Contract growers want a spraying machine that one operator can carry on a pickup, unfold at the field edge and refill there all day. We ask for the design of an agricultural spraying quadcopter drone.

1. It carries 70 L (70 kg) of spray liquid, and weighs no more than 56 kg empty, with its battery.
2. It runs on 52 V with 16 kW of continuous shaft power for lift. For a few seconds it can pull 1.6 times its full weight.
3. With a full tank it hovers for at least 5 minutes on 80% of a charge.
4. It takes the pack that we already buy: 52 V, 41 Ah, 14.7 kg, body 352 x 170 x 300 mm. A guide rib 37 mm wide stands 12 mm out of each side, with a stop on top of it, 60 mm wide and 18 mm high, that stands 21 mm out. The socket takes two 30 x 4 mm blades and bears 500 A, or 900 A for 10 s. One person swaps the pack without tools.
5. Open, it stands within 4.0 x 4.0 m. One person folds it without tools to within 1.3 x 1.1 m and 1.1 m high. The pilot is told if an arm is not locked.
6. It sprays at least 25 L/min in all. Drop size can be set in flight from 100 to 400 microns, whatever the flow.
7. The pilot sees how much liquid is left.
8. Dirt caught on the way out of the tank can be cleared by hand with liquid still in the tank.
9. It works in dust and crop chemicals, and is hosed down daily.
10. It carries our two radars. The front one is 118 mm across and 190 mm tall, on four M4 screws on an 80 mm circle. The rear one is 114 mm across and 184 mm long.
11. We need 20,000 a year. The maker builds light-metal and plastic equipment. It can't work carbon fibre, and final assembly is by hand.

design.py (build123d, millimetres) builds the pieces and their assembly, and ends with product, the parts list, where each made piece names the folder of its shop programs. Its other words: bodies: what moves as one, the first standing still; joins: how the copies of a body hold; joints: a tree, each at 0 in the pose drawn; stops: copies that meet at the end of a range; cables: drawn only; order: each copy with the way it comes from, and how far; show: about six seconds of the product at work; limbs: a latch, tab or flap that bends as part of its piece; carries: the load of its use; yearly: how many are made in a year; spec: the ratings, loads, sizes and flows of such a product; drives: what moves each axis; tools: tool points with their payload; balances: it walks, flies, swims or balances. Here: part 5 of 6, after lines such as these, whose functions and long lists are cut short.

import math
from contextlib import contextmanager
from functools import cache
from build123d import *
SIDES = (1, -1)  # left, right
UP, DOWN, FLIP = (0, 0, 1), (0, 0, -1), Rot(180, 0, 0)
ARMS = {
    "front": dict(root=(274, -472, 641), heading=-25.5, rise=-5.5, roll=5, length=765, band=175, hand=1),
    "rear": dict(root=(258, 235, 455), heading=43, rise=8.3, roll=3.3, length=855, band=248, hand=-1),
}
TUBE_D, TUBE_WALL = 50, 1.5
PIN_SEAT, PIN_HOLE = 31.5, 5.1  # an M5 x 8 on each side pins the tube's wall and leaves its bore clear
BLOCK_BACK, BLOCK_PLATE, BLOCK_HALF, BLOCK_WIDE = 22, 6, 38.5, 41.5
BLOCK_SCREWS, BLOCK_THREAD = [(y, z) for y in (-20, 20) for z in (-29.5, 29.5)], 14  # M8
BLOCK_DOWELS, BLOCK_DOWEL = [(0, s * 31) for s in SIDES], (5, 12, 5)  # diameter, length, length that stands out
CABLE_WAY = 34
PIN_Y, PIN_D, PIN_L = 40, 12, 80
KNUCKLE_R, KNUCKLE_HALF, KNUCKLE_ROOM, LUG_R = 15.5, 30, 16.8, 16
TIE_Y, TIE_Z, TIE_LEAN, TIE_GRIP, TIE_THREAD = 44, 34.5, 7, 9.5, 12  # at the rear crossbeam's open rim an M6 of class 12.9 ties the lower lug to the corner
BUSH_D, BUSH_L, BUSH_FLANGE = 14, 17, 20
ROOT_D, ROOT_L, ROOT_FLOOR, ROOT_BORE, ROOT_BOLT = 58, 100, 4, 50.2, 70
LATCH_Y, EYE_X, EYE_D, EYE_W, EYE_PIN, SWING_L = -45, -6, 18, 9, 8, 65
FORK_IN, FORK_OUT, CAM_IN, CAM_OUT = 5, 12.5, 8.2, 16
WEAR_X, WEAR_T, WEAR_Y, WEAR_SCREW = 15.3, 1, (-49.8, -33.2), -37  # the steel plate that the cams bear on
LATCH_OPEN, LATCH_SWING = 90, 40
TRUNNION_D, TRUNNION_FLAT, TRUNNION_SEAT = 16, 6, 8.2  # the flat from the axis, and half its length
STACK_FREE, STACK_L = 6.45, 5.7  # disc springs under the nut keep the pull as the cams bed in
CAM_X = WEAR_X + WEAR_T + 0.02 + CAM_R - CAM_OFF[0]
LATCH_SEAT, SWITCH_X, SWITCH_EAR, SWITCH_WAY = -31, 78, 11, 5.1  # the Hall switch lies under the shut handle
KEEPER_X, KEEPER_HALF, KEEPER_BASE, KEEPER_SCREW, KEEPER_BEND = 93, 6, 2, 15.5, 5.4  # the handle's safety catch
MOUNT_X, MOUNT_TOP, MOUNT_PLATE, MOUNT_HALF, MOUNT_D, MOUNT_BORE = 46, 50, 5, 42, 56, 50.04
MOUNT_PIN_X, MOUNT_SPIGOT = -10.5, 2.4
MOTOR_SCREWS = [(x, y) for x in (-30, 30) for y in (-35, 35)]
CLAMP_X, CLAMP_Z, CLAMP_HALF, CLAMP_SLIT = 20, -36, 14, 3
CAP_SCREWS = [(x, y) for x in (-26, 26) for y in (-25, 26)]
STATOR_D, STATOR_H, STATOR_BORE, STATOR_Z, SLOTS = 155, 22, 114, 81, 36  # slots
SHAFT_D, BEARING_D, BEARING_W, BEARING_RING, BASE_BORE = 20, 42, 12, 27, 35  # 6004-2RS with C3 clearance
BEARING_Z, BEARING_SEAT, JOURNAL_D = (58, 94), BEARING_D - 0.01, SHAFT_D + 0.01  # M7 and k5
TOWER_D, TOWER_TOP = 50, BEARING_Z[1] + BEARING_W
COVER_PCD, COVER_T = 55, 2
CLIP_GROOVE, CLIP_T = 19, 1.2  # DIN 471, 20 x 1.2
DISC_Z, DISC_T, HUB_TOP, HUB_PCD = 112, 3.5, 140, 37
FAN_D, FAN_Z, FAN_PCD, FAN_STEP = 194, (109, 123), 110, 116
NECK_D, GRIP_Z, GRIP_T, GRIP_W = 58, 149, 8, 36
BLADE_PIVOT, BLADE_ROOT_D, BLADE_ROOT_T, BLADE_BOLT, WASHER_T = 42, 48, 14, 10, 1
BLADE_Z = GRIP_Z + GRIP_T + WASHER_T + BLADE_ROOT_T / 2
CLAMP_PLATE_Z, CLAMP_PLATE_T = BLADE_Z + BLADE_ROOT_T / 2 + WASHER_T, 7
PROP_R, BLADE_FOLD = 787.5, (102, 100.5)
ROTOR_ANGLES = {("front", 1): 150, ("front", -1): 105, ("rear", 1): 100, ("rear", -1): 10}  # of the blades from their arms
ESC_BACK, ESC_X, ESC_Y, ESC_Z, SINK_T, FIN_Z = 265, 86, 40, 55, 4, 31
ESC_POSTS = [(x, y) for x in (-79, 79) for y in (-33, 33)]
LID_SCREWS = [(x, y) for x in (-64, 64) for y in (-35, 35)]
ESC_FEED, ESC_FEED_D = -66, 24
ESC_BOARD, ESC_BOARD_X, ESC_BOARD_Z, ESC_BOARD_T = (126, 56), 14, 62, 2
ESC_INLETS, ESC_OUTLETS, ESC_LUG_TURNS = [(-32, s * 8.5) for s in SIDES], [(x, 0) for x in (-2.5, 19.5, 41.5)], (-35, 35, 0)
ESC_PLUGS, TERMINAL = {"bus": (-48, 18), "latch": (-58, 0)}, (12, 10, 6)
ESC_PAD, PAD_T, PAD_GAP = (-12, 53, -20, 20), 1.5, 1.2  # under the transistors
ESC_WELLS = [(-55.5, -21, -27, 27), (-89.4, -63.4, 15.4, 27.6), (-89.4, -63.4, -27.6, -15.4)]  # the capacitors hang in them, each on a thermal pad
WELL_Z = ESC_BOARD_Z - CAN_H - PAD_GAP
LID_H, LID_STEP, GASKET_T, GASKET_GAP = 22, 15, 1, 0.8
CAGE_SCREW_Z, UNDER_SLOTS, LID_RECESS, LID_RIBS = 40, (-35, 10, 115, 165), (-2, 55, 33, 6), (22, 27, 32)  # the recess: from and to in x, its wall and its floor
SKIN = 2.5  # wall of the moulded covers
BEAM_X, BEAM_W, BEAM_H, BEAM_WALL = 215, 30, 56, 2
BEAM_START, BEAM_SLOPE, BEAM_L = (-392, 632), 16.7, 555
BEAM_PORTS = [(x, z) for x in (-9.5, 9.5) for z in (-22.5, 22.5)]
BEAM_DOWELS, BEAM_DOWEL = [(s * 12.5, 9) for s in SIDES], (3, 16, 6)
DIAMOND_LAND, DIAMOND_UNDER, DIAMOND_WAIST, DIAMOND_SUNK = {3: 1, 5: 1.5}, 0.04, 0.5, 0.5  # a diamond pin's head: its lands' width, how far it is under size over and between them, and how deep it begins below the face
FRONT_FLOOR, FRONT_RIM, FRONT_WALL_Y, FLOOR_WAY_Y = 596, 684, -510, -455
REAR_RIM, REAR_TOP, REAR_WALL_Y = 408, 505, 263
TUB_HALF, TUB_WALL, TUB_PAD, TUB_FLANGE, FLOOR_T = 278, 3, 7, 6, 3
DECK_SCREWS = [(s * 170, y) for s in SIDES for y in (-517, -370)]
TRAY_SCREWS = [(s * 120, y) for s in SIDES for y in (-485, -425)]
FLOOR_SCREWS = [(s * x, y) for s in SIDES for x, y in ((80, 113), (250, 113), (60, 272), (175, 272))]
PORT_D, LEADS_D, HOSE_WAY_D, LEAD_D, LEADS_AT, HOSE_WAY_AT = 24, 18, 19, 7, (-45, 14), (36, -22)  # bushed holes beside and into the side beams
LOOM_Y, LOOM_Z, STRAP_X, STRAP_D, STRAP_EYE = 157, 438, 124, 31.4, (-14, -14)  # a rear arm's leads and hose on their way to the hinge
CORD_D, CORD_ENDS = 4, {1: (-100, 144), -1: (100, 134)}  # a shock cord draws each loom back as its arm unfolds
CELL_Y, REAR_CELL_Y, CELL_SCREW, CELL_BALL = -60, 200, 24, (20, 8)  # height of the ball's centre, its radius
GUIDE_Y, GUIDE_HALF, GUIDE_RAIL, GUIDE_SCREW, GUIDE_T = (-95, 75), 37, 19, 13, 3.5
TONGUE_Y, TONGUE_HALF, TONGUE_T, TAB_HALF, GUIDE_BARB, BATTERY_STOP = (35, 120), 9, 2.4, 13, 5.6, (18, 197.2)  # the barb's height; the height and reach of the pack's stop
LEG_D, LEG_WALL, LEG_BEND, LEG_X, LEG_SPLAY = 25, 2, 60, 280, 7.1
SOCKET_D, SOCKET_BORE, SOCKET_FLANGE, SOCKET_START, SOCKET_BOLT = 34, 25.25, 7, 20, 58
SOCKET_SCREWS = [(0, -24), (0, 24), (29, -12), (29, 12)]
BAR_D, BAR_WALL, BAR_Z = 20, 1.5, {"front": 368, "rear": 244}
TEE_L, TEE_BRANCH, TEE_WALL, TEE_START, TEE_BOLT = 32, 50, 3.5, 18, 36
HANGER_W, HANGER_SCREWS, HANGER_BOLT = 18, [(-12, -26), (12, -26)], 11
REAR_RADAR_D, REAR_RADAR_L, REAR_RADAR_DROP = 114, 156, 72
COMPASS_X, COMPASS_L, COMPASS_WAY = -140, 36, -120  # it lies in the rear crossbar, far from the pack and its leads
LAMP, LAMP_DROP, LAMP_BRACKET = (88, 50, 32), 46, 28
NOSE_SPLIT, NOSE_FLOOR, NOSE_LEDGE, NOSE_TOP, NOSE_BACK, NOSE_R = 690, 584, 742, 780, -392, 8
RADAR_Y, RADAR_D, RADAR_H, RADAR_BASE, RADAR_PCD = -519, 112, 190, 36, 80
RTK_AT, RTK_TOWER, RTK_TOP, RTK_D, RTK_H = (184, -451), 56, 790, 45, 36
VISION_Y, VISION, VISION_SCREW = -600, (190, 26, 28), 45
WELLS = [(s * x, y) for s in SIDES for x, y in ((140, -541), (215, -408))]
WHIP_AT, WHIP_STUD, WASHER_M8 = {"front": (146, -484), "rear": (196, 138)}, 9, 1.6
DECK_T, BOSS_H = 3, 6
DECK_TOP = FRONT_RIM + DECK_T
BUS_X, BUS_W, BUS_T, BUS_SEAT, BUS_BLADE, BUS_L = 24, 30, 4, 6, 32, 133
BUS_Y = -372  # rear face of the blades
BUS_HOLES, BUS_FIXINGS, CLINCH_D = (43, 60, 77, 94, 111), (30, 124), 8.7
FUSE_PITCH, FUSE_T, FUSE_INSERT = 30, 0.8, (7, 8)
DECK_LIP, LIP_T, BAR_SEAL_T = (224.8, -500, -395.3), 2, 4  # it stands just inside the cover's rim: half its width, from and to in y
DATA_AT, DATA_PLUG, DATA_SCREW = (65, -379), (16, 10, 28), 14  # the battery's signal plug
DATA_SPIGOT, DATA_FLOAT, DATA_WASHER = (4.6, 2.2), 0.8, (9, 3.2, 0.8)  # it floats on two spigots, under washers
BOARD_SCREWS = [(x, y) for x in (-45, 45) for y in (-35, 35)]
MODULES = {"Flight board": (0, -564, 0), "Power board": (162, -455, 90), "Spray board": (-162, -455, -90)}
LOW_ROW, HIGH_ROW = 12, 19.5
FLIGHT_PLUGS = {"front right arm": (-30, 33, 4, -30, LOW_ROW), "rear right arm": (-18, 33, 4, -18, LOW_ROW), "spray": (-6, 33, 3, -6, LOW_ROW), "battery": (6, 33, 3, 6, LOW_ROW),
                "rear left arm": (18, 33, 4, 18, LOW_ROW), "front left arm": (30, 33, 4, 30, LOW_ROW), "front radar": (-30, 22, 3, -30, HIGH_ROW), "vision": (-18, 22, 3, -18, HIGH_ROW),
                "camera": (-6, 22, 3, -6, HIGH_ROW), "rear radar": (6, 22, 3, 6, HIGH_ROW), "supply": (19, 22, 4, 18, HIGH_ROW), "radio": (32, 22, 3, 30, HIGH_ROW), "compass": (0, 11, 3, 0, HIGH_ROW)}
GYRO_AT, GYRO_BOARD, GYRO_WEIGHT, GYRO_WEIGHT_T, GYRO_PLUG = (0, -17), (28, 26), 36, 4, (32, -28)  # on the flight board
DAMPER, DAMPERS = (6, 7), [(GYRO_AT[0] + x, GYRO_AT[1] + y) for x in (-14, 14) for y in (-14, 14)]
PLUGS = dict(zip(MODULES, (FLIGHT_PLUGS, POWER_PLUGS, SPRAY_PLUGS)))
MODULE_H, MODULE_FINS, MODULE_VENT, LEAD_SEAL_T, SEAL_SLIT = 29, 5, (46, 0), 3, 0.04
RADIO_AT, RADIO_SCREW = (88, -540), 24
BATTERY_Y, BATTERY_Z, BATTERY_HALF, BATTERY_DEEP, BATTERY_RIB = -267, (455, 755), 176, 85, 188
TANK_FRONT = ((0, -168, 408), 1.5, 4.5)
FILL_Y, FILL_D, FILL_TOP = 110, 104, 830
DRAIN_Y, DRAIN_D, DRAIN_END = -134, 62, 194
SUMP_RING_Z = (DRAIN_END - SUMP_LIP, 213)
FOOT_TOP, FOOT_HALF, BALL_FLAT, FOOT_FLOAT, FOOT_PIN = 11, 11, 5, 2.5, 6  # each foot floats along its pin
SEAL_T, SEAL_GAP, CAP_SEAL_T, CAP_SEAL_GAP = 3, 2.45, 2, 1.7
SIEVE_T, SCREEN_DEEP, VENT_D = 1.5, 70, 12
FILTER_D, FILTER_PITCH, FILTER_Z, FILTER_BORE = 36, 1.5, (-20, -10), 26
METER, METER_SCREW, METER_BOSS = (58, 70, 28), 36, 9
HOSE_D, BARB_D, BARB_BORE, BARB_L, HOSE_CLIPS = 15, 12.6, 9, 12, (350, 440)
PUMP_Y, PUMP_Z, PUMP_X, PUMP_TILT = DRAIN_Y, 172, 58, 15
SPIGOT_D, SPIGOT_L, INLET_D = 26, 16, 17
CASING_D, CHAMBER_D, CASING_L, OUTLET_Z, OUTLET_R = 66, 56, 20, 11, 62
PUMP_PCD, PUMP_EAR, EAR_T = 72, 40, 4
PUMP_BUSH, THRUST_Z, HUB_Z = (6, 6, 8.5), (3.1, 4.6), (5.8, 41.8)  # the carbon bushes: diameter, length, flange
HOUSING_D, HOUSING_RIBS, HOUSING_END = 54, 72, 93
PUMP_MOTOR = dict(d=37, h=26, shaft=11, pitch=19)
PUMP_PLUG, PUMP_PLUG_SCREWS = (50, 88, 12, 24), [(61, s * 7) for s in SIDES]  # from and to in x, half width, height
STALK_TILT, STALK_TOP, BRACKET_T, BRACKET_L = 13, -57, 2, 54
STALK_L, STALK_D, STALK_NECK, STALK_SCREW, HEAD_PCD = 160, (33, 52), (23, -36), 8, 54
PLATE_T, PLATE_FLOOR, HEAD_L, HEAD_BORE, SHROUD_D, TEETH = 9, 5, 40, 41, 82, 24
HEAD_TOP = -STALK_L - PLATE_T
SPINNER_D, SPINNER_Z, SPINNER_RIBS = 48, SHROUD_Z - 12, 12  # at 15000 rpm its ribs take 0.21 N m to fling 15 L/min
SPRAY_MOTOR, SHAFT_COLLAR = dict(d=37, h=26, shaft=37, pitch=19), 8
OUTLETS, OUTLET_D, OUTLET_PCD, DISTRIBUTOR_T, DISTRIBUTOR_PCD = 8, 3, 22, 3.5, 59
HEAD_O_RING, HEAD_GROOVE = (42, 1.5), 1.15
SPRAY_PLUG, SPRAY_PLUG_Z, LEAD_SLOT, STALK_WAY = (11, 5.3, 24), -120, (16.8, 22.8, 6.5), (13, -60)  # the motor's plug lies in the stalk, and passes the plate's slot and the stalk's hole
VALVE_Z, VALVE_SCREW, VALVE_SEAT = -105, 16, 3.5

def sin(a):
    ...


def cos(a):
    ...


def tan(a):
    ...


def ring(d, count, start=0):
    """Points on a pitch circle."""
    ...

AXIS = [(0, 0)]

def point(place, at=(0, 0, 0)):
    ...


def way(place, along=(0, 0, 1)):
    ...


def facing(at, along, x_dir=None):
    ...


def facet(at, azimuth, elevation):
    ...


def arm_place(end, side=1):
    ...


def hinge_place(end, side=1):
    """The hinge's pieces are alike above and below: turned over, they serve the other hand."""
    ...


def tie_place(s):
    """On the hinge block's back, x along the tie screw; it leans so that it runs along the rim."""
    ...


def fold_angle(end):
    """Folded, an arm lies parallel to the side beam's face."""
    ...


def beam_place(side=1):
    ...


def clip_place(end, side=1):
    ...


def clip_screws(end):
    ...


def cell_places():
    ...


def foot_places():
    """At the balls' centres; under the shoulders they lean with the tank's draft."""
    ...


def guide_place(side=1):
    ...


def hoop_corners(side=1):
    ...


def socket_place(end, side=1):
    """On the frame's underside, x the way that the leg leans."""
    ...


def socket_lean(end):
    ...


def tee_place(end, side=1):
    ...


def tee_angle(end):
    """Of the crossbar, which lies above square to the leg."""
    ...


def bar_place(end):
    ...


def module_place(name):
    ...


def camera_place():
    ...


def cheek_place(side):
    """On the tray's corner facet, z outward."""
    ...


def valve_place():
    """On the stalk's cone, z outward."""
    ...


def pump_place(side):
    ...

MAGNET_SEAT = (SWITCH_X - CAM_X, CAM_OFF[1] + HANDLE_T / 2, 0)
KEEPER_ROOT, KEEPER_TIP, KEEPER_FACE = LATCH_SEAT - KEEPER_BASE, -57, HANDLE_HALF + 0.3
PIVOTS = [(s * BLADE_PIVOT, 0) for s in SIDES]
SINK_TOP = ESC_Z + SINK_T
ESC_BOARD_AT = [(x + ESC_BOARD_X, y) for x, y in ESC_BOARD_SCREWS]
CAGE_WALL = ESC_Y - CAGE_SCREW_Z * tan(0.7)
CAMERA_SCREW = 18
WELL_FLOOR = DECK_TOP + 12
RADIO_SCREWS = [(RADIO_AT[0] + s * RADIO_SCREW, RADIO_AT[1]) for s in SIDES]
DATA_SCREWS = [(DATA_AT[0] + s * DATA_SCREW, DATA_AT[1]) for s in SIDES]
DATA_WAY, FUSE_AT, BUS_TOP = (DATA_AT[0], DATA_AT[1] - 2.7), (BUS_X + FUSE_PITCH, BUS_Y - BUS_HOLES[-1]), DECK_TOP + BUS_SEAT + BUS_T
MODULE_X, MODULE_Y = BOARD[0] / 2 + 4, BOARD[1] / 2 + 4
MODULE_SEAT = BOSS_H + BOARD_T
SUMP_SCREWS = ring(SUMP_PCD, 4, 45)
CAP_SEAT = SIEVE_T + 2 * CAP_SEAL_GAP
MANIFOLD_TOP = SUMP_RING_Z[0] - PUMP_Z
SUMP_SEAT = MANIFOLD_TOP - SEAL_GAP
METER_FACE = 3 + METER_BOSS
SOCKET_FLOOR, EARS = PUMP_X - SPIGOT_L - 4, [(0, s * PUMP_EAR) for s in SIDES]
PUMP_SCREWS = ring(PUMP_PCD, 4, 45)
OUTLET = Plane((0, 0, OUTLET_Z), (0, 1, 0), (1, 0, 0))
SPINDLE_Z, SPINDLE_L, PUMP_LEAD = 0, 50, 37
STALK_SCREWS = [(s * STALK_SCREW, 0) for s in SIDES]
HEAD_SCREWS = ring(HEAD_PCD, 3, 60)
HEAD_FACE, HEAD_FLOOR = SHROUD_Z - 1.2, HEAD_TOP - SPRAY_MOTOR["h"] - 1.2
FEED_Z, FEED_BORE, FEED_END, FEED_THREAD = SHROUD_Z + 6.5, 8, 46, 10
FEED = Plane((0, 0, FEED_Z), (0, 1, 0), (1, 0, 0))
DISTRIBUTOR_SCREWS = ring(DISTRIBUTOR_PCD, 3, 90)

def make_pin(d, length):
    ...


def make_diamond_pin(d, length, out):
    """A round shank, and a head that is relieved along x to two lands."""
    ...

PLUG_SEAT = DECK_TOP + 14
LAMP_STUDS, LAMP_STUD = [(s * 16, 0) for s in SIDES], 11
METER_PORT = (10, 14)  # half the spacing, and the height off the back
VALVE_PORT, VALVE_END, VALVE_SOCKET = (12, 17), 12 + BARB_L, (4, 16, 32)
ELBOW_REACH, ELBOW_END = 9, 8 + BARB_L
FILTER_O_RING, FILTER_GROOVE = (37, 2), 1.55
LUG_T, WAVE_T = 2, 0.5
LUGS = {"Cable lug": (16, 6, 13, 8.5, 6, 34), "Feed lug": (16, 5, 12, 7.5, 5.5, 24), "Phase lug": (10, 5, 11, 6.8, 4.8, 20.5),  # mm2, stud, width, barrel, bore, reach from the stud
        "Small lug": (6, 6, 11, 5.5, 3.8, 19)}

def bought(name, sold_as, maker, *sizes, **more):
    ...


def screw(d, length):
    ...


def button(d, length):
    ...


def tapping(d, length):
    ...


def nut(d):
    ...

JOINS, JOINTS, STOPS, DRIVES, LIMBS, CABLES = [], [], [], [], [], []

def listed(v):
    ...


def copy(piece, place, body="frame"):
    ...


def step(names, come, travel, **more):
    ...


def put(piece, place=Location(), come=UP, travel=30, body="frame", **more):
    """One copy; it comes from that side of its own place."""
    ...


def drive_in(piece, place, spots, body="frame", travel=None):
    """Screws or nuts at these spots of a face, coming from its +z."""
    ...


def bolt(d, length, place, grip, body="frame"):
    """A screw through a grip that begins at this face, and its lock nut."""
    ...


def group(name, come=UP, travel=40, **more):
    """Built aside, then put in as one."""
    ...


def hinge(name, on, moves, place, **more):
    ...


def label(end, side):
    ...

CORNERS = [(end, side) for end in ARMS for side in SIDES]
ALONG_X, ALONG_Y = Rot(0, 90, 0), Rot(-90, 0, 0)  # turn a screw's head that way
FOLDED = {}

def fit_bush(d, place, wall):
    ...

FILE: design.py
def fit_dowels(dowel, face, spots, piece):
    """Pressed into a face whose z points out of the piece, at two spots along its x. The dowel locates; the diamond pin clocks, and a keyed ram sets its lands across that line."""
    d, length, out = dowel
    names = (bought(f"Dowel {d}x{length}", f"ISO2338 {d}x{length}", make_pin, d, length, finish="stainless steel"),
             bought(f"Diamond pin {d}x{length}", f"diamond locating pin {d} x {length}, head {d - DIAMOND_UNDER:g} h7, lands {DIAMOND_LAND[d]}, stainless", make_diamond_pin, *dowel, material="stainless steel", finish="stainless steel"))
    for name, spot in zip(names, spots):
        JOINS.append([*drive_in(name, face * Pos(0, 0, out - length), [spot]), piece, "press"])


def clamp_hose(end, turn=0, body="frame"):
    """An ear clamp over the barb that ends here and points along z."""
    put("Ear clamp", end * Pos(0, 0, -BARB_L / 2) * Rot(0, 0, turn), travel=12, body=body)


def build_frame():
    put("Front crossbeam")
    for side, name in zip(SIDES, ("Left beam", "Right beam")):
        with group(name.lower(), way(beam_place(), (0, 1, 0))):
            beam = put(name, beam_place(side))
            fit_dowels(BEAM_DOWEL, beam_place(side) * ALONG_Y * FLIP, BEAM_DOWELS[::side], beam)
            fit_dowels(BEAM_DOWEL, beam_place(side) * Pos(0, BEAM_L) * ALONG_Y, [(x, -z) for x, z in BEAM_DOWELS[::side]], beam)
        drive_in(screw(5, 20), beam_place(side) * Pos(0, -TUB_PAD) * ALONG_Y * FLIP, BEAM_PORTS)
    put("Rear crossbeam", come=way(beam_place(), (0, 1, 0)))
    for side in SIDES:
        drive_in(screw(5, 20), beam_place(side) * Pos(0, BEAM_L + TUB_PAD) * ALONG_Y, BEAM_PORTS)
        beam, (x, z), (hose_x, hose_z), name = beam_place(side), LEADS_AT, HOSE_WAY_AT, f"{'Left' if side > 0 else 'Right'} beam-1"
        fit_bush(PORT_D, beam * Pos(0, -TUB_PAD) * ALONG_Y * FLIP, "Front crossbeam-1")
        fit_bush(LEADS_D, beam * Pos(side * x, -TUB_WALL, z) * ALONG_Y * FLIP, "Front crossbeam-1")
        fit_bush(PORT_D, beam * Pos(0, BEAM_L + TUB_PAD) * ALONG_Y, "Rear crossbeam-1")
        fit_bush(HOSE_WAY_D, beam * Pos(side * hose_x, BEAM_L + TUB_PAD, hose_z) * ALONG_Y, "Rear crossbeam-1")
        JOINS.extend([put("Hose clip", beam * Pos(0, y, -BEAM_H / 2) * FLIP), name, "glue"] for y in HOSE_CLIPS)
    fit_bush(LEADS_D, Pos(0, FLOOR_WAY_Y, FRONT_FLOOR + TUB_WALL), "Front crossbeam-1")
    fit_bush(LEAD_D, Pos(0, REAR_CELL_Y - 28, REAR_TOP), "Rear crossbeam-1")
    for end, side in CORNERS:
        place = hinge_place(end, side)
        with group(f"{label(end, side)} hinge block", way(place, (1, 0, 0))):
            block = put("Hinge block", place)
            fit_dowels(BLOCK_DOWEL, place * Pos(-BLOCK_BACK, 0) * ALONG_X * FLIP, [(z, y) for y, z in BLOCK_DOWELS], block)
            JOINS.append([put("Edge guard", place * ALONG_X * FLIP, DOWN, 20), block, "press"])
        fit_bush(CABLE_WAY, place * Pos(-BLOCK_BACK - TUB_PAD, 0) * ALONG_X * FLIP, f"{end.title()} crossbeam-1")
        drive_in(screw(8, 20), place * Pos(-BLOCK_BACK - TUB_PAD, 0) * ALONG_X * FLIP, [(z, y) for y, z in BLOCK_SCREWS])
        if end == "rear":
            drive_in("Screw M6x20", place * tie_place(side) * Pos(-TIE_GRIP, 0) * ALONG_X * FLIP, AXIS)
        FOLDED[end, side] = put("Upper clip" if end == "front" else "Lower clip", clip_place(end, side), (1, 0, 0))
        drive_in(screw(4, 10), clip_place(end, side) * ALONG_X, [(-z, y, x) for x, y, z in clip_screws(end)])
    for side in SIDES:
        guide, (root, tip) = put("Battery guide", guide_place(side)), TONGUE_Y
        drive_in(button(4, 8), guide_place(side), [(s * GUIDE_SCREW, 0, GUIDE_T) for s in SIDES])
        LIMBS.append({"name": f"{'left' if side > 0 else 'right'} battery catch", "of": guide, "box": [[-TAB_HALF - 0.5, root, -1], [TAB_HALF + 0.5, tip + 1, GUIDE_BARB + 1]],
                      "at": listed(point(guide_place(side), (0, root, TONGUE_T / 2))), "axis": listed(way(guide_place(side), (-1, 0, 0))), "range": [0, 3.2]})
    for side in SIDES:
        put("Loom strap", Pos(side * STRAP_X, LOOM_Y, LOOM_Z), DOWN, 60)
    for place in cell_places():
        put("Load cell", place)
        drive_in(screw(5, 10), place, [(0, s * CELL_SCREW, 4) for s in SIDES])


def build_hoop(side):
    name = put("Left hoop" if side > 0 else "Right hoop")
    corners = hoop_corners(side)
    for a, b, c, d in (corners[:4], corners[:3:-1]):
        reach = lambda p, q, r: LEG_BEND * tan((q - p).get_angle(r - q) / 2)
        along = (c - b).normalized()
        middle = (b + along * reach(a, b, c) + c - along * reach(b, c, d)) / 2
        JOINS.append([put("Foot pad", facing(middle, along), travel=0, along=name), name, "glue"])
    for end in ARMS:
        put(f"{end.title()} tee", tee_place(end, side), travel=260)
        bolt(5, 45, tee_place(end, side) * Pos(0, LEG_D / 2 + TEE_WALL + 1, -20) * ALONG_Y, LEG_D + 2 * TEE_WALL + 2)
        place, half = socket_place(end, side) * Rot(0, -socket_lean(end), 0), SOCKET_D / 2 + 1
        put(f"{end.title()} socket", place, travel=70)
        bolt(5, 45, place * Pos(0, half, -SOCKET_BOLT) * ALONG_Y, 2 * half)


def build_gear():
    with group("left hoop"):
        build_hoop(1)
    bars = {end: put(f"{end.title()} crossbar", bar_place(end), DOWN, 40) for end in ARMS}
    level = lambda end: facing(bar_place(end).position, (1, 0, 0), (0, 1, 0))
    JOINS.append([put("Lamp bracket", level("front"), DOWN, 260), bars["front"], "clamp"])
    hangers = [level("rear") * Rot(0, 90 - s * 90, 0) * Pos(0, 0, REAR_RADAR_L / 2) for s in SIDES]
    for place, s in zip(hangers, SIDES):
        put("Radar hanger", place, (0, 0, -s), 340)
    JOINS.append([put("Compass", level("rear") * Pos(0, 0, COMPASS_X - COMPASS_L), DOWN, 100), bars["rear"], "glue"])
    JOINS.append([put(f"Slit grommet {LEAD_D}", level("rear") * Pos(0, BAR_D / 2, COMPASS_WAY) * ALONG_Y, travel=8), bars["rear"], "press"])
    with group("right hoop", (-1, 0, 0)):
        build_hoop(-1)
    for end, side in CORNERS:
        half = BAR_D / 2 + TEE_WALL + 1
        bolt(5, 40, tee_place(end, side) * Pos(TEE_BOLT * cos(tee_angle(end)), half, -TEE_BOLT * sin(tee_angle(end))) * ALONG_Y, 2 * half)
    put("Rear radar", level("rear") * Pos(0, -REAR_RADAR_DROP), (0, -1, 0), 60)
    for place in hangers:
        drive_in(screw(4, 12), place * Pos(0, 0, 4), HANGER_SCREWS)
        bolt(4, 35, place * Pos(BAR_D / 2 + 4.1, 0, HANGER_BOLT) * ALONG_X, BAR_D + 8.2)
    for s in SIDES:
        bolt(4, 20, level("front") * Pos(-5.36, 22, s * 16) * ALONG_X * FLIP, 10.72)
    lamp = facing(point(level("front"), (1.1, -LAMP_DROP, 0)), (0, -1, 0), (1, 0, 0))
    JOINS.append([put("Lamp", lamp), put("Lamp lenses", lamp), "glue"])
    drive_in(nut(4), lamp * Pos(0, 0, -3.76) * FLIP, LAMP_STUDS)
    put("Rear floor", Pos(0, 0, REAR_RIM - FLOOR_T))
    for side in SIDES:
        drive_in(screw(5, 10), socket_place("rear", side) * Pos(0, 0, FLOOR_T), SOCKET_SCREWS)
        fit_whip("rear", side, REAR_RIM - FLOOR_T, FLOOR_T)
        put("Cord stop", Pos(*CORD_ENDS[side], REAR_RIM - FLOOR_T), DOWN, 10)


def fit_whip(end, side, z, wall):
    at = Pos(side * WHIP_AT[end][0], WHIP_AT[end][1], z)
    put(f"{end.title()} whip", at * FLIP, travel=12)
    put("Washer M8", at * Pos(0, 0, wall), travel=12)
    drive_in("Thin nut M8", at * Pos(0, 0, wall + WASHER_M8), AXIS)


def motor_place(end, side):
    return arm_place(end, side) * Pos(ARMS[end]["length"], 0)


def rotor_place(end, side):
    return motor_place(end, side) * Rot(0, 0, ROTOR_ANGLES[end, side])


def controller_place(end, side):
    return motor_place(end, side) * Pos(-ESC_BACK, 0)


def stalk_place(side):
    """The valve's side faces out along the arm."""
    return motor_place("rear", side) * Pos(0, 0, STALK_TOP) * Rot(-side * STALK_TILT, 0, 0)


def valve_barbs(side):
    """The inlet's end, then the outlet's."""
    return [stalk_place(side) * valve_place() * facing((VALVE_PORT[0], s * VALVE_END, VALVE_PORT[1]), (0, s, 0), (1, 0, 0)) for s in SIDES]


def elbow_place(side):
    return stalk_place(side) * FEED.location * Pos(0, 0, FEED_END)


def elbow_barb(side):
    return elbow_place(side) * facing((0, ELBOW_END, ELBOW_REACH), (0, 1, 0), (0, 0, 1))

def build_motor(end, side):
    at, turning, arm, rotor = motor_place(end, side), rotor_place(end, side), f"{label(end, side)} arm", f"{label(end, side)} rotor"
    base = put("Motor base", at, body=arm)
    stack, _ = step([copy("Stator stack", at, arm), copy("Stator coils", at, arm)], way(at), 40)
    races = []
    for z in BEARING_Z:
        races.append(step([copy("Bearing outer ring", at * Pos(0, 0, z), arm), copy("Bearing inner ring", at * Pos(0, 0, z), rotor)], way(at), 55))
        if z == BEARING_Z[0]:
            put("Bearing spacer", at * Pos(0, 0, z + BEARING_W), travel=45, body=arm)
            put("Inner spacer", at * Pos(0, 0, z + BEARING_W), travel=45, body=rotor)
    put("Bearing cover", at * Pos(0, 0, TOWER_TOP), body=arm)
    drive_in(button(3, 8), at * Pos(0, 0, TOWER_TOP + COVER_T), ring(COVER_PCD, 4), arm)
    with group(f"{label(end, side)} bell", way(at), 70):
        hub, magnets, shaft = put("Rotor hub", turning, body=rotor), put("Magnet ring", turning, DOWN, 10, rotor), put("Motor shaft", turning, travel=95, body=rotor)
    clip = put("Shaft circlip", turning * Pos(0, 0, BEARING_Z[0] - CLIP_T), DOWN, 14, rotor)
    put("Cooling cover", turning, body=rotor)
    drive_in(button(3, 10), turning * Pos(0, 0, FAN_Z[1]), ring(FAN_PCD, 6), rotor)
    JOINS.extend([[stack, base, "glue"], [magnets, hub, "glue"], [shaft, hub, "press"], [clip, shaft, "snap"], *([outer, base, "press"] for outer, _ in races), *([inner, shaft, "press"] for _, inner in races)])
    hinge(rotor, arm, rotor, at * Pos(0, 0, STATOR_Z))
    DRIVES.append({"joint": rotor, "by": [stack, magnets], "rated": 22, "peak": 42, "speed": 13500})  # degrees a second: the controllers stop at 2250 rpm, against blade flutter


def build_controller(end, side):
    at, arm = controller_place(end, side), f"{label(end, side)} arm"
    sink = put("Heat sink", at, body=arm)
    JOINS.append([put("Thermal pad", at * Pos(0, 0, ESC_BOARD_Z - PAD_GAP), body=arm), sink, "glue"])
    for piece, y in (("Well pad", 0), ("Wing pad", 0), ("Wing pad", -sum(ESC_WELLS[1][2:]))):
        JOINS.append([put(piece, at * Pos(0, y, WELL_Z), body=arm), sink, "glue"])
    with group(f"{label(end, side)} board", way(at)):
        board = put("Controller board", at * Pos(ESC_BOARD_X, 0, ESC_BOARD_Z), body=arm)
        JOINS.extend([block, board, "solder"] for block in drive_in("Terminal block", at * Pos(ESC_BOARD_X, 0, ESC_BOARD_Z + ESC_BOARD_T), ESC_INLETS + ESC_OUTLETS, arm))
    drive_in(button(3, 8), at * Pos(0, 0, ESC_BOARD_Z + ESC_BOARD_T), ESC_BOARD_AT, arm)
    return sink


def controller_lugs(end, side):
    """Plus, minus and the three phases: each lug's piece and place. The last lies barrel down, in line with the grommet."""
    top = controller_place(end, side) * Pos(ESC_BOARD_X, 0, ESC_BOARD_Z + ESC_BOARD_T + TERMINAL[2])
    phases = [("Phase lug", top * Pos(*at) * (Rot(0, 0, turn) if turn else Pos(0, 0, LUG_T) * FLIP)) for at, turn in zip(ESC_OUTLETS, ESC_LUG_TURNS)]
    return [*(("Feed lug", top * Pos(*at) * Rot(0, 0, 180)) for at in ESC_INLETS), *phases]


def close_controller(end, side, sink):
    """With the arm on the aircraft and its leads drawn in. To change an arm, their lugs and plugs come off here."""
    at, arm = controller_place(end, side), f"{label(end, side)} arm"
    JOINS.append([put("Feed boot", at * Pos(ESC_FEED, 0), travel=45, body=arm), sink, "press"])
    step([copy(piece, place, arm) for piece, place in controller_lugs(end, side)], way(at), 20)
    palms = at * Pos(ESC_BOARD_X, 0, ESC_BOARD_Z + ESC_BOARD_T + TERMINAL[2] + LUG_T)
    drive_in("Wave washer M5", palms, ESC_INLETS + ESC_OUTLETS, arm)
    drive_in(button(5, 8), palms * Pos(0, 0, WAVE_T), ESC_INLETS + ESC_OUTLETS, arm)
    put("Lid gasket", at * Pos(0, 0, SINK_TOP), body=arm)
    seat = at * Pos(0, 0, SINK_TOP + GASKET_GAP)
    put("Phase grommet", seat, body=arm)
    put("Controller lid", seat, body=arm)
    drive_in(screw(3, 20), seat * Pos(0, 0, LID_STEP), LID_SCREWS, arm)


def build_atomizer(side):
    at, arm, rotor = stalk_place(side), f"{label('rear', side)} arm", f"{'left' if side > 0 else 'right'} atomizer"
    stalk = put("Stalk", at, body=arm)
    JOINS.append([put(f"Slit grommet {STALK_WAY[0]}", at * Pos(STALK_NECK[0] + 0.7, 0, STALK_WAY[1]) * ALONG_X, travel=8, body=arm), stalk, "press"])
    put("Atomizer plug", at * Pos(0, 0, SPRAY_PLUG_Z), DOWN, 60, arm)
    put("Stalk bracket", motor_place("rear", side) * Rot(0, 0, 90 + side * 90), body=arm)
    drive_in(tapping(4.2, 16), at * Pos(0, 0, BRACKET_T), STALK_SCREWS, arm)
    valve = at * valve_place()
    coil = put("Valve", valve, body=arm)
    drive_in(tapping(2.9, 9.5), valve, [(0, s * VALVE_SCREW, 3) for s in SIDES], arm)
    JOINS.append([put("Valve plug", valve * Pos(*VALVE_SOCKET) * ALONG_Y, travel=8, body=arm), coil, "press"])
    with group(f"{rotor} drive", way(at, DOWN), 20):
        put("Motor plate", at, body=arm)
        motor = step([copy("Spray motor base", at * Pos(0, 0, HEAD_TOP), arm), copy("Spray motor bell", at * Pos(0, 0, HEAD_TOP), rotor)], way(at, DOWN), 10)
        drive_in(button(3, 8), at * Pos(0, 0, HEAD_TOP + PLATE_FLOOR), ring(SPRAY_MOTOR["pitch"], 4), arm)
    put("Atomizer head", at, DOWN, 70, arm)
    drive_in(tapping(2.9, 22), at * Pos(0, 0, HEAD_TOP - 3) * FLIP, HEAD_SCREWS, arm, 62)
    put("Hose elbow", elbow_place(side), travel=14, body=arm)
    for end in valve_barbs(side) + [elbow_barb(side)]:
        clamp_hose(end, 0, arm)
    JOINS.append([put("V-ring", at * Pos(0, 0, HEAD_FACE), DOWN, 25, rotor), motor[1], "press"])
    put("Head O-ring", at * Pos(0, 0, HEAD_FACE - HEAD_GROOVE / 2), DOWN, 25, arm)
    put("Distributor", at * Pos(0, 0, HEAD_FACE), DOWN, 25, arm)
    drive_in(button(3, 10), at * Pos(0, 0, HEAD_FACE - DISTRIBUTOR_T) * FLIP, [(x, -y) for x, y in DISTRIBUTOR_SCREWS], arm)
    put("Spinner", at, DOWN, 20, rotor)
    drive_in(nut(5), at * Pos(0, 0, SPINNER_Z - 2) * FLIP, AXIS, rotor)
    hinge(rotor, arm, rotor, at * Pos(0, 0, HEAD_TOP - 12))
    DRIVES.append({"joint": rotor, "by": motor, "rated": 0.25, "peak": 0.35, "speed": 90000})


def build_arm(end, side):
    name, at, hinged, tip, esc = label(end, side), arm_place(end, side), hinge_place(end, side), motor_place(end, side), controller_place(end, side)
    arm, pin = f"{name} arm", at * Pos(0, ARMS[end]["hand"] * side * PIN_Y)
    link, lever, block = f"{name} latch bolt", f"{name} latch", f"Hinge block-{CORNERS.index((end, side)) + 1}"
    eye, cam, seat, catch = hinged * Pos(EYE_X, LATCH_Y), hinged * Pos(CAM_X, LATCH_Y), hinged * Pos(0, LATCH_SEAT) * Plane.XZ.location, f"{name} keeper"
    swing = put("Swing bolt", eye, (1, 0, 0), body=link)
    upright, trunnion = (facing(place.position, way(at), way(at, (1, 0, 0))) for place in (eye, cam))
    put("Latch pin", upright * Pos(0, 0, FORK_OUT), travel=40)
    drive_in(nut(6), upright * Pos(0, 0, -FORK_OUT) * FLIP, AXIS)
    with group(arm, way(at, (1, 0, 0)), 50):
        root = put("Arm root", hinged, body=arm)
        for turn in (0, 180):
            JOINS.append([put("Hinge bush", pin * Rot(turn, 0, 0) * Pos(0, 0, KNUCKLE_HALF), travel=BUSH_L + 2, body=arm), root, "press"])
        JOINS.append([put("Edge guard", hinged * ALONG_X, DOWN, 20, arm), root, "press"])
        plate = put("Wear plate", hinged * Plane.YZ.location * Pos(0, 0, WEAR_X), body=arm)
        drive_in(button(3, 8), hinged * Pos(WEAR_X + WEAR_T, WEAR_SCREW) * ALONG_X, AXIS, arm)
        boom = put(f"{end.title()} tube", at * Pos(ROOT_FLOOR, 0), (1, 0, 0), ROOT_L, arm)
        for turn in (0, 180):
            drive_in(button(5, 8), at * Pos(ROOT_BOLT, 0) * Rot(turn, 0, 0) * Pos(0, 0, PIN_SEAT), AXIS, arm)
        put("Latch switch", seat * Pos(SWITCH_X, 0), travel=12, body=arm)
        drive_in(button(3, 6), seat, [(SWITCH_X - SWITCH_EAR, 0, 2)], arm)
        band = put("Arm band", at * Pos(ARMS[end]["band"], 0), (1, 0, 0), ARMS[end]["length"] - 90, arm)
        mount = put("Motor mount", tip, (1, 0, 0), 100, arm)
        for turn in (90, -90):
            drive_in(button(5, 8), tip * Pos(MOUNT_PIN_X, 0) * Rot(turn, 0, 0) * Pos(0, 0, PIN_SEAT), AXIS, arm)
        JOINS.extend([[boom, root, "glue"], [band, boom, "glue"], [mount, boom, "clamp"]])
        with group(f"{name} motor", way(tip), 20):
            build_motor(end, side)
        drive_in(screw(6, 16), tip * Pos(0, 0, MOUNT_TOP - MOUNT_PLATE - 0.08) * FLIP, MOTOR_SCREWS, arm)
        half = CLAMP_HALF + BRACKET_T * (end == "rear")
        if end == "rear":
            with group(f"{name} stalk", way(tip, DOWN)):
                build_atomizer(side)
        for s in SIDES:
            bolt(5, 40, tip * Pos(s * CLAMP_X, -side * half, CLAMP_Z) * Rot(side * 90, 0, 0), 2 * half, arm)
        cage = put("Controller cage", esc, body=arm)
        with group(f"{name} controller", way(esc)):
            sink = build_controller(end, side)
        for s in SIDES:
            drive_in(button(3, 8), esc * Pos(0, s * CAGE_WALL, CAGE_SCREW_Z) * Rot(-s * 90, 0, 0), [(x, 0) for x, y in LID_SCREWS if y > 0], arm)
        put("Under cover", esc, DOWN, 40, arm)
        drive_in(screw(4, 60), esc * Pos(0, 0, -6) * FLIP, ESC_POSTS, arm)
        JOINS.append([cage, boom, "clamp"])
        cap = tip * facing((MOUNT_X, 0, 0), (1, 0, 0), (0, 1, 0))
        put("Mount cap", cap, body=arm)
        drive_in(screw(3, 8), cap * Pos(0, 0, 3), CAP_SCREWS, arm, 42)
    put("Hinge pin", pin * Pos(0, 0, PIN_L / 2), travel=PIN_L + 20)
    drive_in(nut(10), pin * Pos(0, 0, -PIN_L / 2) * FLIP, AXIS, travel=18)
    close_controller(end, side, sink)
    with group(lever, path=[listed(way(hinged, (35, 0, 0))), listed(way(hinged, (0, -40, 0)))]):
        handle = put("Latch handle", cam, body=lever)
        JOINS.append([put("Latch magnet", cam * Pos(*MAGNET_SEAT) * ALONG_Y * FLIP, DOWN, 6, lever), handle, "glue"])
        put("Latch trunnion", trunnion, travel=35, body=link)
        for piece, x in (("Washer M8", 0), ("Disc springs", WASHER_M8), (nut(8), WASHER_M8 + STACK_L)):  # the nut is set by socket, with the handle open
            put(piece, cam * Pos(TRUNNION_FLAT + x, 0) * ALONG_X, (0, 1, 0), 25, link)
    keeper = step([copy("Latch keeper", hinged, arm)], UP, 0, path=[listed(way(hinged, (0, -1, 0))), listed(way(hinged, (0, 0, 40)))])[0]
    drive_in(button(3, 8), seat, [(KEEPER_X, s * KEEPER_SCREW, KEEPER_BASE) for s in SIDES], arm)
    LIMBS.append({"name": catch, "of": keeper, "box": [[KEEPER_X - KEEPER_HALF - 1, KEEPER_TIP - 1, KEEPER_FACE - 2], [KEEPER_X + KEEPER_HALF + 1, KEEPER_ROOT - 1, KEEPER_FACE + 2]],
                  "at": listed(point(hinged, (KEEPER_X, KEEPER_ROOT - 1, KEEPER_FACE + 0.65))), "axis": listed(way(hinged, (-1, 0, 0))), "range": [0, KEEPER_BEND]})
    hinge(link, "frame", link, eye * FLIP, range=[0, LATCH_SWING], after={lever: LATCH_OPEN}, holds_by=[handle, plate])
    hinge(lever, link, lever, cam * FLIP, range=[0, LATCH_OPEN], after={catch: KEEPER_BEND}, holds_by=[handle, keeper])
    tucked = {lever: LATCH_OPEN, link: LATCH_SWING, f"{name} rotor": (90 - ROTOR_ANGLES[end, side] - 8 * side * (end == "rear")) % 360, f"{name} blade 1": 90, f"{name} blade 2": -90}
    hinge(f"{name} fold", "frame", arm, hinged * Pos(0, PIN_Y), range=[0, round(fold_angle(end), 1)], after=tucked, holds_by=[handle, plate])
    STOPS.extend([{"joint": f"{name} fold", "at": 0, "between": [root, block]}, {"joint": f"{name} fold", "at": round(fold_angle(end), 1), "between": [band, FOLDED[end, side]]},
                  {"joint": lever, "at": 0, "between": [handle, boom]}, {"joint": lever, "at": LATCH_OPEN, "between": [handle, swing]}, {"joint": link, "at": LATCH_SWING, "between": [swing, block]}])


def build_propeller(end, side):
    name, at = label(end, side), rotor_place(end, side)
    rotor, pivots = f"{name} rotor", [at * Rot(0, 0, turn) * Pos(BLADE_PIVOT, 0) for turn in (0, 180)]
    clockwise = (end == "front") == (side > 0)
    aft, fore = BLADE_FOLD[::-1 if clockwise else 1]
    with group(f"{name} propeller", way(at)):
        hub = put("Blade hub", at, body=rotor)
        for k, pivot in enumerate(pivots, 1):
            washer = put("Blade washer", pivot * Pos(0, 0, GRIP_Z + GRIP_T), body=rotor)
            with group(f"{name} blade {k}", way(at), 30):
                hand = "CW" if clockwise else "CCW"
                shell, insert, bush, wing = (put(piece, pivot * Pos(0, 0, BLADE_Z), body=f"{name} blade {k}") for piece in (f"{hand} shell", "Root spool", "Blade bush", f"{hand} blade"))
            JOINS.extend([[shell, wing, "weld"], [insert, shell, "glue"], [insert, wing, "glue"], [bush, insert, "press"]])
            put("Blade washer", pivot * Pos(0, 0, CLAMP_PLATE_Z - WASHER_T), body=rotor)
            hinge(f"{name} blade {k}", rotor, f"{name} blade {k}", pivot * Pos(0, 0, BLADE_Z), range=[-aft, fore], holds_by=[washer, shell])
            STOPS.extend({"joint": f"{name} blade {k}", "at": angle, "between": [shell, hub]} for angle in (-aft, fore))
        put("Blade clamp", at * Pos(0, 0, CLAMP_PLATE_Z), body=rotor)
        drive_in("Blade bolt", at * Pos(0, 0, CLAMP_PLATE_Z + CLAMP_PLATE_T), PIVOTS, rotor, 46)
        drive_in(nut(8), at * Pos(0, 0, GRIP_Z) * FLIP, PIVOTS, rotor)
    drive_in(screw(6, 55), at * Pos(0, 0, CLAMP_PLATE_Z + CLAMP_PLATE_T), ring(HUB_PCD, 4, 45), rotor)


def bus_lug(pole, row):
    return Pos(pole * BUS_X, BUS_Y - BUS_HOLES[row], BUS_TOP) * Rot(0, 0, 90 - pole * 90)


def small_lug(pole):
    """The power board's plus lies behind the fuse."""
    return Pos(*FUSE_AT, BUS_TOP + FUSE_T) if pole > 0 else bus_lug(pole, -1)


def screw_down(palm, length):
    put("Wave washer M6", palm)
    drive_in(screw(6, length), palm * Pos(0, 0, WAVE_T), AXIS)


def fit_gyros(top, board):
    dampers = drive_in("Gel damper", top, DAMPERS)
    weight = put("Gyro weight", top * Pos(*GYRO_AT, DAMPER[1]))
    JOINS.extend([damper, piece, "glue"] for damper in dampers for piece in (board, weight))
    JOINS.append([put("Gyro board", top * Pos(*GYRO_AT, DAMPER[1] + GYRO_WEIGHT_T)), weight, "glue"])


def build_nose():
    with group("deck"):
        deck, seat = put("Deck"), DECK_TOP + BUS_SEAT
        JOINS.append([put("Insert M6", Pos(*FUSE_AT, BUS_TOP)), deck, "press"])
        with group("bus bars"):
            JOINS.append([put("Bar seal", Pos(0, DECK_LIP[2] + BAR_SEAL_T, DECK_TOP) * Plane.XZ.location), deck, "glue"])
            for s in SIDES:
                bar = put("Bus bar", Pos(s * BUS_X, BUS_Y, seat), (0, 1, 0), BUS_L)
                JOINS.extend([clinch, bar, "press"] for clinch in drive_in("Clinch nut M6", Pos(s * BUS_X, BUS_Y, seat) * FLIP, [(0, y) for y in BUS_HOLES]))
        for s in SIDES:
            drive_in(tapping(4.2, 13), Pos(s * BUS_X, BUS_Y, BUS_TOP), [(0, -y) for y in BUS_FIXINGS])
            for row in range(len(CORNERS)):
                put("Cable lug", bus_lug(s, row))
                screw_down(bus_lug(s, row) * Pos(0, 0, LUG_T), 12)
        put("Main fuse", bus_lug(1, -1))
        screw_down(bus_lug(1, -1) * Pos(0, 0, FUSE_T), 10)
        for s in SIDES:
            put("Small lug", small_lug(s))
            screw_down(small_lug(s) * Pos(0, 0, LUG_T), 10)
        put("Data plug", Pos(*DATA_AT, DECK_TOP))
        spigots = Pos(0, 0, DECK_TOP + BOSS_H + DATA_SPIGOT[1])
        drive_in("Wide washer M3", spigots, DATA_SCREWS)
        drive_in(tapping(2.9, 9.5), spigots * Pos(0, 0, DATA_WASHER[2]), DATA_SCREWS)
        for name in MODULES:
            at = module_place(name)
            gasket = put("Module gasket", at)
            board = put(name, at * Pos(0, 0, BOSS_H))
            if name == "Flight board":
                fit_gyros(at * Pos(0, 0, MODULE_SEAT), board)
            JOINS.extend([[gasket, deck, "glue"], [put(name.replace("board", "seal"), at * Pos(0, MODULE_Y + 1) * Plane.XZ.location, (0, 1, 0)), gasket, "glue"]])
            hood = put("Module cover", at)
            JOINS.append([put("Vent patch", at * Pos(*MODULE_VENT, MODULE_H)), hood, "glue"])
            drive_in(tapping(2.9, 32), at * Pos(0, 0, MODULE_H), BOARD_SCREWS)
        put("Radio", Pos(*RADIO_AT, DECK_TOP + BOSS_H))
        drive_in(tapping(2.9, 9.5), Pos(0, 0, DECK_TOP + BOSS_H + 2), RADIO_SCREWS)
    drive_in(button(4, 10), Pos(0, 0, DECK_TOP), DECK_SCREWS)
    with group("nose tray", (0, -1, 0), 260):
        put("Nose tray")
        put("Camera", camera_place())
        drive_in(screw(3, 8), camera_place() * Pos(0, 0, -SKIN) * FLIP, [(s * CAMERA_SCREW, 0) for s in SIDES])
        for side in SIDES:
            fit_whip("front", side, NOSE_FLOOR, SKIN)
    drive_in(screw(4, 10), Pos(0, 0, FRONT_FLOOR - SKIN) * FLIP, [(x, -y) for x, y in TRAY_SCREWS], travel=22)
    for side in SIDES:
        drive_in(tapping(2.9, 9.5), cheek_place(side), AXIS)
    with group("nose cover", travel=60):
        put("Nose cover")
        put("Vision bar", Pos(0, VISION_Y, NOSE_LEDGE), (0, -1, 0))
        drive_in(screw(4, 10), Pos(0, VISION_Y, NOSE_LEDGE - SKIN) * FLIP, [(s * VISION_SCREW, 0) for s in SIDES])
        step([copy(part, Pos(0, RADAR_Y, NOSE_TOP)) for part in ("Radar base", "Radar dome")], UP, 30)
        drive_in(screw(4, 10), Pos(0, RADAR_Y, NOSE_TOP - SKIN) * FLIP, ring(RADAR_PCD, 4, 45))
        for side in SIDES:
            at = Pos(side * RTK_AT[0], RTK_AT[1], RTK_TOP)
            put("RTK antenna", at)
            drive_in("Thin nut M12", at * Pos(0, 0, -SKIN) * FLIP, AXIS)
    drive_in(tapping(4.2, 16), Pos(0, 0, WELL_FLOOR + SKIN), WELLS, travel=60)


def pump_barb(side):
    return pump_place(side) * OUTLET.location * Pos(0, 0, OUTLET_R)


def build_pump(side):
    at, rotor = pump_place(side), f"{'left' if side > 0 else 'right'} pump"
    with group(rotor, way(at)):
        cup = put("Pump cup", at)
        with group(f"{rotor} impeller", way(at, DOWN), 50):
            wheel, inner = put("Impeller", at, body=rotor), put("Impeller magnet", at, body=rotor)
            JOINS.extend([put("Pump bush", at * Pos(0, 0, z) * turn, travel=10, body=rotor), wheel, "press"] for z, turn in zip(HUB_Z, (FLIP, Location())))
            JOINS.append([put("Pump spindle", at * Pos(0, 0, SPINDLE_Z), DOWN, 55), cup, "press"])
        put("Casing O-ring", at * Pos(0, 0, CASING_L - 0.8), DOWN)
        put("Pump casing", at, DOWN)
        with group(f"{rotor} drive", way(at)):
            seat = at * Pos(0, 0, HOUSING_END - 3)
            housing = put("Pump housing", at)
            fit_bush(LEAD_D, at * Pos(PUMP_LEAD / 2, 0, HOUSING_END), housing)
            put("Pump plug", at * Pos(0, 0, CASING_L + 6))
            drive_in(button(3, 8), at * Pos(0, 0, CASING_L + 3) * FLIP, PUMP_PLUG_SCREWS)
            motor = step([copy("Pump motor base", seat), copy("Pump motor bell", seat, rotor)], way(at, DOWN), 75)
            drive_in(button(3, 6), at * Pos(0, 0, HOUSING_END), ring(PUMP_MOTOR["pitch"], 4))
            carrier, yoke, outer = (put(piece, at, DOWN, 50, rotor) for piece in ("Magnet carrier", "Drive yoke", "Drive magnet"))
        drive_in(tapping(3.5, 19), at * Pos(0, 0, CASING_L + 6), PUMP_SCREWS)
        put("Spigot O-ring", at * Pos(0, 0, -SPIGOT_L - 1.6), DOWN, 8)
    for x, y in EARS:
        bolt(4, 16, at * Pos(x, y, EAR_T), 2 * EAR_T + 0.05)
    clamp_hose(pump_barb(side), 90)
    JOINS.extend([[inner, wheel, "glue"], [outer, yoke, "glue"], [yoke, carrier, "glue"], [carrier, motor[1], "press"]])
    hinge(rotor, "frame", rotor, at * Pos(0, 0, HOUSING_END - 16))
    DRIVES.append({"joint": rotor, "by": motor, "rated": 0.15, "peak": 0.3, "speed": 42000})


METER_PLACE = facing(*facet(TANK_FRONT[0], 0, TANK_FRONT[2]), (1, 0, 0))


def meter_barbs(side):
    """The inlet's end, then the outlet's."""
    (port, high), (w, h, _) = METER_PORT, METER
    return [METER_PLACE * Pos(0, 0, METER_FACE) * facing(at, along, (0, 0, 1)) for at, along in (((side * port, -h / 2 - 24, high), (0, -1, 0)), ((side * (w / 2 + 14), h / 2 - 14, high), (side, 0, 0)))]


def build_tank():
    tank = put("Tank")
    fittings = [put("Meter pad", METER_PLACE), put("Sump ring", Pos(0, DRAIN_Y), DOWN), put("Filler collar", Pos(0, FILL_Y, FILL_TOP)), *(put(name, place, DOWN) for name, place in zip(("Tank foot", "Tank foot", "Tank saddle"), foot_places()))]
    JOINS.extend([fitting, tank, "weld"] for fitting in fittings)
    put("Flow meter", METER_PLACE * Pos(0, 0, METER_FACE))
    drive_in(tapping(4.2, 13), METER_PLACE, [(s * METER_SCREW, 0, METER_FACE + 3) for s in SIDES])
    for side in SIDES:
        for end in meter_barbs(side):
            clamp_hose(end)
    sump, face = Pos(0, PUMP_Y, PUMP_Z), Pos(0, DRAIN_Y, SUMP_RING_Z[0]) * FLIP
    JOINS.extend([insert, fittings[1], "press"] for insert in drive_in("Insert M5", face, SUMP_SCREWS))
    with group("sump", DOWN):
        manifold = put("Manifold", sump)
        shut_off = [copy(piece, sump * Pos(0, 0, SUMP_SEAT)) for piece in ("Shut-off cage", "Shut-off poppet")]
        step(shut_off, UP, 30)
        JOINS.append([shut_off[0], manifold, "press"])
        put("Sump seal", sump * Pos(0, 0, MANIFOLD_TOP - (SEAL_GAP + SEAL_T) / 2))
    drive_in(screw(5, 12), face * Pos(0, 0, 4.22), SUMP_SCREWS)
    with group("strainer", DOWN):
        stopper = put("Filter plug", sump * Pos(0, 0, FILTER_Z[0]))
        put("Filter O-ring", sump * Pos(0, 0, FILTER_Z[0] - FILTER_GROOVE / 2))
        JOINS.append([put("Strainer", sump), stopper, "press"])
    filler = Pos(0, FILL_Y, FILL_TOP)
    put("Cap seal", filler)  # one below the screen's rim and one above, so that nothing passes round it
    put("Fill screen", filler * Pos(0, 0, CAP_SEAL_GAP), travel=SCREEN_DEEP + 5)
    put("Cap seal", filler * Pos(0, 0, CAP_SEAL_GAP + SIEVE_T))
    with group("filler cap"):
        put("Tank cap", filler)
        put("Breather", filler * Pos(0, 0, CAP_SEAT + 3))
        drive_in("Thin nut M12", filler * Pos(0, 0, CAP_SEAT) * FLIP, AXIS)
    for side in SIDES:
        build_pump(side)


build_frame()
with group("landing gear", DOWN):
    build_gear()

drive_in(screw(5, 10), Pos(0, 0, REAR_RIM - FLOOR_T) * FLIP, [(x, -y) for x, y in FLOOR_SCREWS], travel=100)
for side in SIDES:
    drive_in(screw(5, 10), socket_place("front", side) * Pos(0, 0, TUB_WALL), SOCKET_SCREWS)
for corner in CORNERS:
    build_arm(*corner)
build_nose()
with group("spray tank", travel=560):
    build_tank()
for place, side in zip(cell_places(), (*SIDES, 1)):
    put("Foot pin", place * Pos(0, 0, CELL_BALL[0]) * Rot(0, side * 90, 0) * Pos(0, 0, BALL_FLAT + 10), travel=22)
step([copy("Battery", Pos(0, BATTERY_Y)), copy("Battery socket", Pos(0, 0, PLUG_SEAT))], UP, 300)
JOINS.extend(["Battery-1", f"Battery guide-{k}", "snap"] for k in (1, 2))
for corner in CORNERS:
    build_propeller(*corner)


# ---------------------------------------------------------------- cables and hoses
#   The pack reports charge, current, cells and heat by CAN through its signal plug. The flight board shares its allowance out to the controllers,
#   which measure their current and hold to it, and flies home on a low pack; the pack's own switch cuts everything only on a short.
#   52 V, 6 mm2, 24 A behind a 50 A fuse: power board; from there 30 A fused to the spray board, and 3 A fused and switched to the lamp.
#   24 V, 1 A, twice (power board): each radar. 12 V, 1 A, twice (power board): the radio on one, both cameras and the compass on the other, the flight board on either.
#   12 V, 1 A (spray board): valves and flow meter. 12 V, 1 A (each controller): its gate drivers and its arm's latch switch.
# Flight board: rotor CAN to the four controllers, which report their latches; sensor CAN to battery, radars, vision bar, camera, compass, radio and spray board; the lamp's command;
#   a soft lead to the two damped gyros, which vote with a third on the board.
# Camera and vision bar each have a video lead to the radio.
# Spray board: a switch for each valve, inputs for the flow meter and the three load cells, and a bridge with a shunt and back-EMF sensing for each pump and atomizer motor.
#   Each pump, atomizer and valve has a plug at its own end too.
# The boards are varnished and sealed under gasketed hoods
# A fold draws up to 110 mm through its hinge, out of a loop in the crossbeam that gives 135
# At a rear hinge the hose is corrugated PA12, which bends to a radius of 25 mm; against the guards it bends to 29. A shock cord of 180 mm free length, at 15 to 35 N,
#   keeps leads and hose taut, so that none bows out between the stop faces. From the strap into the arm they lie in one braided sleeve

WORLD, RUBBER, RED, HOSE = Location(), "black rubber", "#a02018 plastic", "#ececea plastic"
BEND = 5  # diameters of radius, where there is room


def on(place, *spots, body="frame"):
    return [(body, point(place, at)) for at in spots]


def here(*spots, side=1):
    """Corners on the frame, on the left or mirrored to the right."""
    return on(WORLD, *((side * x, y, z) for x, y, z in spots))


def cable(d, finish, *runs):
    """Straight from corner to corner, and round each on an arc."""
    bodies, spots = zip(*(corner for run in runs for corner in run))
    ways, lengths = zip(*(((b - a).normalized(), (b - a).length) for a, b in zip(spots, spots[1:])))
    turns = [0, *((v - u).length / (v + u).length for u, v in zip(ways, ways[1:])), 0]  # tangents of the half angles
    stops = [(bodies[0], spots[0], ways[0])]
    for k in range(1, len(ways)):
        r = min(BEND * d, *(lengths[j] / max(turns[j] + turns[j + 1], 1e-6) for j in (k - 1, k)))
        u, v, reach = ways[k - 1], ways[k], r * turns[k]
        crown = [(spots[k] + (v - u).normalized() * r * (math.hypot(1, turns[k]) - 1), (u + v).normalized())] if turns[k] > 0.5 else []
        stops += [(bodies[k], at, along) for at, along in ((spots[k] - u * reach, u), *crown, (spots[k] + v * reach, v))]
    stops.append((bodies[-1], spots[-1], ways[-1]))
    apart = [stop for stop, following in zip(stops, stops[1:]) if (following[1] - stop[1]).length > 0.8] + stops[-1:]
    CABLES.append({"d": d, "finish": finish, "through": [[body, [round(c, 2) for c in at], listed(along)] for body, at, along in apart]})


def plug(board, name, out):
    """From a board's plug through the hood's seal, to a corner this far outside it."""
    x, y, _, across, z = PLUGS[board][name]
    inside = [(x, y + 20, z), (across, MODULE_Y - 3, z)] if z == LOW_ROW and y < 20 else [(x, y, z), (across, MODULE_Y - 7, z)]
    return on(module_place(board), *inside, (across, MODULE_Y + 1, z), (across, MODULE_Y + 1 + out, z))


def then(run, *steps):
    """Goes on from a run's last corner; each step names the x, y or z that changes."""
    for change in steps:
        last = dict(zip("xyz", run[-1][1]))
        run = [*run, *here(tuple({**last, **change}.values()))]
    return run


def from_flight(name, high, x, y, low):
    """Up from the flight board's hood, across the deck and down through a window."""
    d, row = FLIGHT_PLUGS[name][2::2]
    return then(plug("Flight board", name, 3.3 * d + 6 * (row == LOW_ROW)), dict(z=high), dict(x=x, y=y), dict(z=low))


def from_side(board, name, low):
    """From a side hood straight down through the window before it."""
    d, row = PLUGS[board][name][2::2]
    return then(plug(board, name, 3.3 * d + 14 * (row == HIGH_ROW)), dict(z=low))


def through_beam(side, x, z):
    """From the front crossbeam into the rear one."""
    return on(beam_place(side), *((side * x, y, z) for y in (-TUB_PAD - 30, -TUB_PAD - 2, BEAM_L + TUB_PAD + 2)))


def front_loop(side, z):
    """One turn, which sinks toward the hinge."""
    return here((178, -440, z + 14), (178, -498, z + 10), (98, -498, z + 4), (98, -402, z), side=side)


def rear_loop(side, beam_lane, hinge_lane):
    """From the side beam up over the loom, inward under the top, and down and out again along the front wall; the leads keep their order all the way round."""
    (x, z), (y, v) = beam_lane, hinge_lane
    corners = here((208 - 0.8 * y, 205 - y, 485 + v), (45 + y, 238 - y, 486 + v), (45 + y, LOOM_Y + y, LOOM_Z + v), side=side)
    return [*through_beam(side, x, z), *on(beam_place(side), (side * x, BEAM_L + TUB_PAD + 15, z)), *corners, *to_rear_hinge(side, y, v)]


def to_rear_hinge(side, y, z):
    x, middle, _ = ARMS["rear"]["root"]
    return [*on(arm_place("rear", side), ((LOOM_Y - middle) / sin(ARMS["rear"]["heading"]) + 0.4 * y, side * y, z)), *through_hinge("rear", side, y, z)]


def under_loom(side, x, z, lane):
    """From the side beam down the front wall, and out through a window of the floor."""
    return [*through_beam(side, x, z), *on(beam_place(side), (side * x, BEAM_L + TUB_PAD + 12, z)), *here((186, 156, 466 + z), (160 - 2 * lane, 137, 448), (156 - 2 * lane, 136, 413), (100 - lane, 178 - lane, 413), (92 - lane, 200, REAR_RIM - 20), side=side)]


def through_hinge(end, side, y, z):
    at, arm = arm_place(end, side), f"{label(end, side)} arm"
    return [*on(at, *((x, side * y, z) for x in (-BLOCK_BACK - TUB_PAD - 62, -BLOCK_BACK - TUB_PAD - 2))), *on(at, (ROOT_BOLT - 20, side * y, z), body=arm)]


def to_controller(end, side, y, z, boot_hole, *inside):
    """Along the tube and up through the boot."""
    x, across, _ = boot_hole
    rise = [(ESC_FEED - 70, side * y, z), (ESC_FEED + x, across, z), (ESC_FEED + x, across, TUBE_D / 2), (ESC_FEED + x, across, inside[0])]
    return on(controller_place(end, side), *rise, *inside[1:], body=f"{label(end, side)} arm")


def off_lug(piece, place, out, body="frame"):
    *_, barrel, _, reach = LUGS[piece]
    return on(place, (reach, 0, barrel / 2), (reach + out, 0, barrel / 2), body=body)
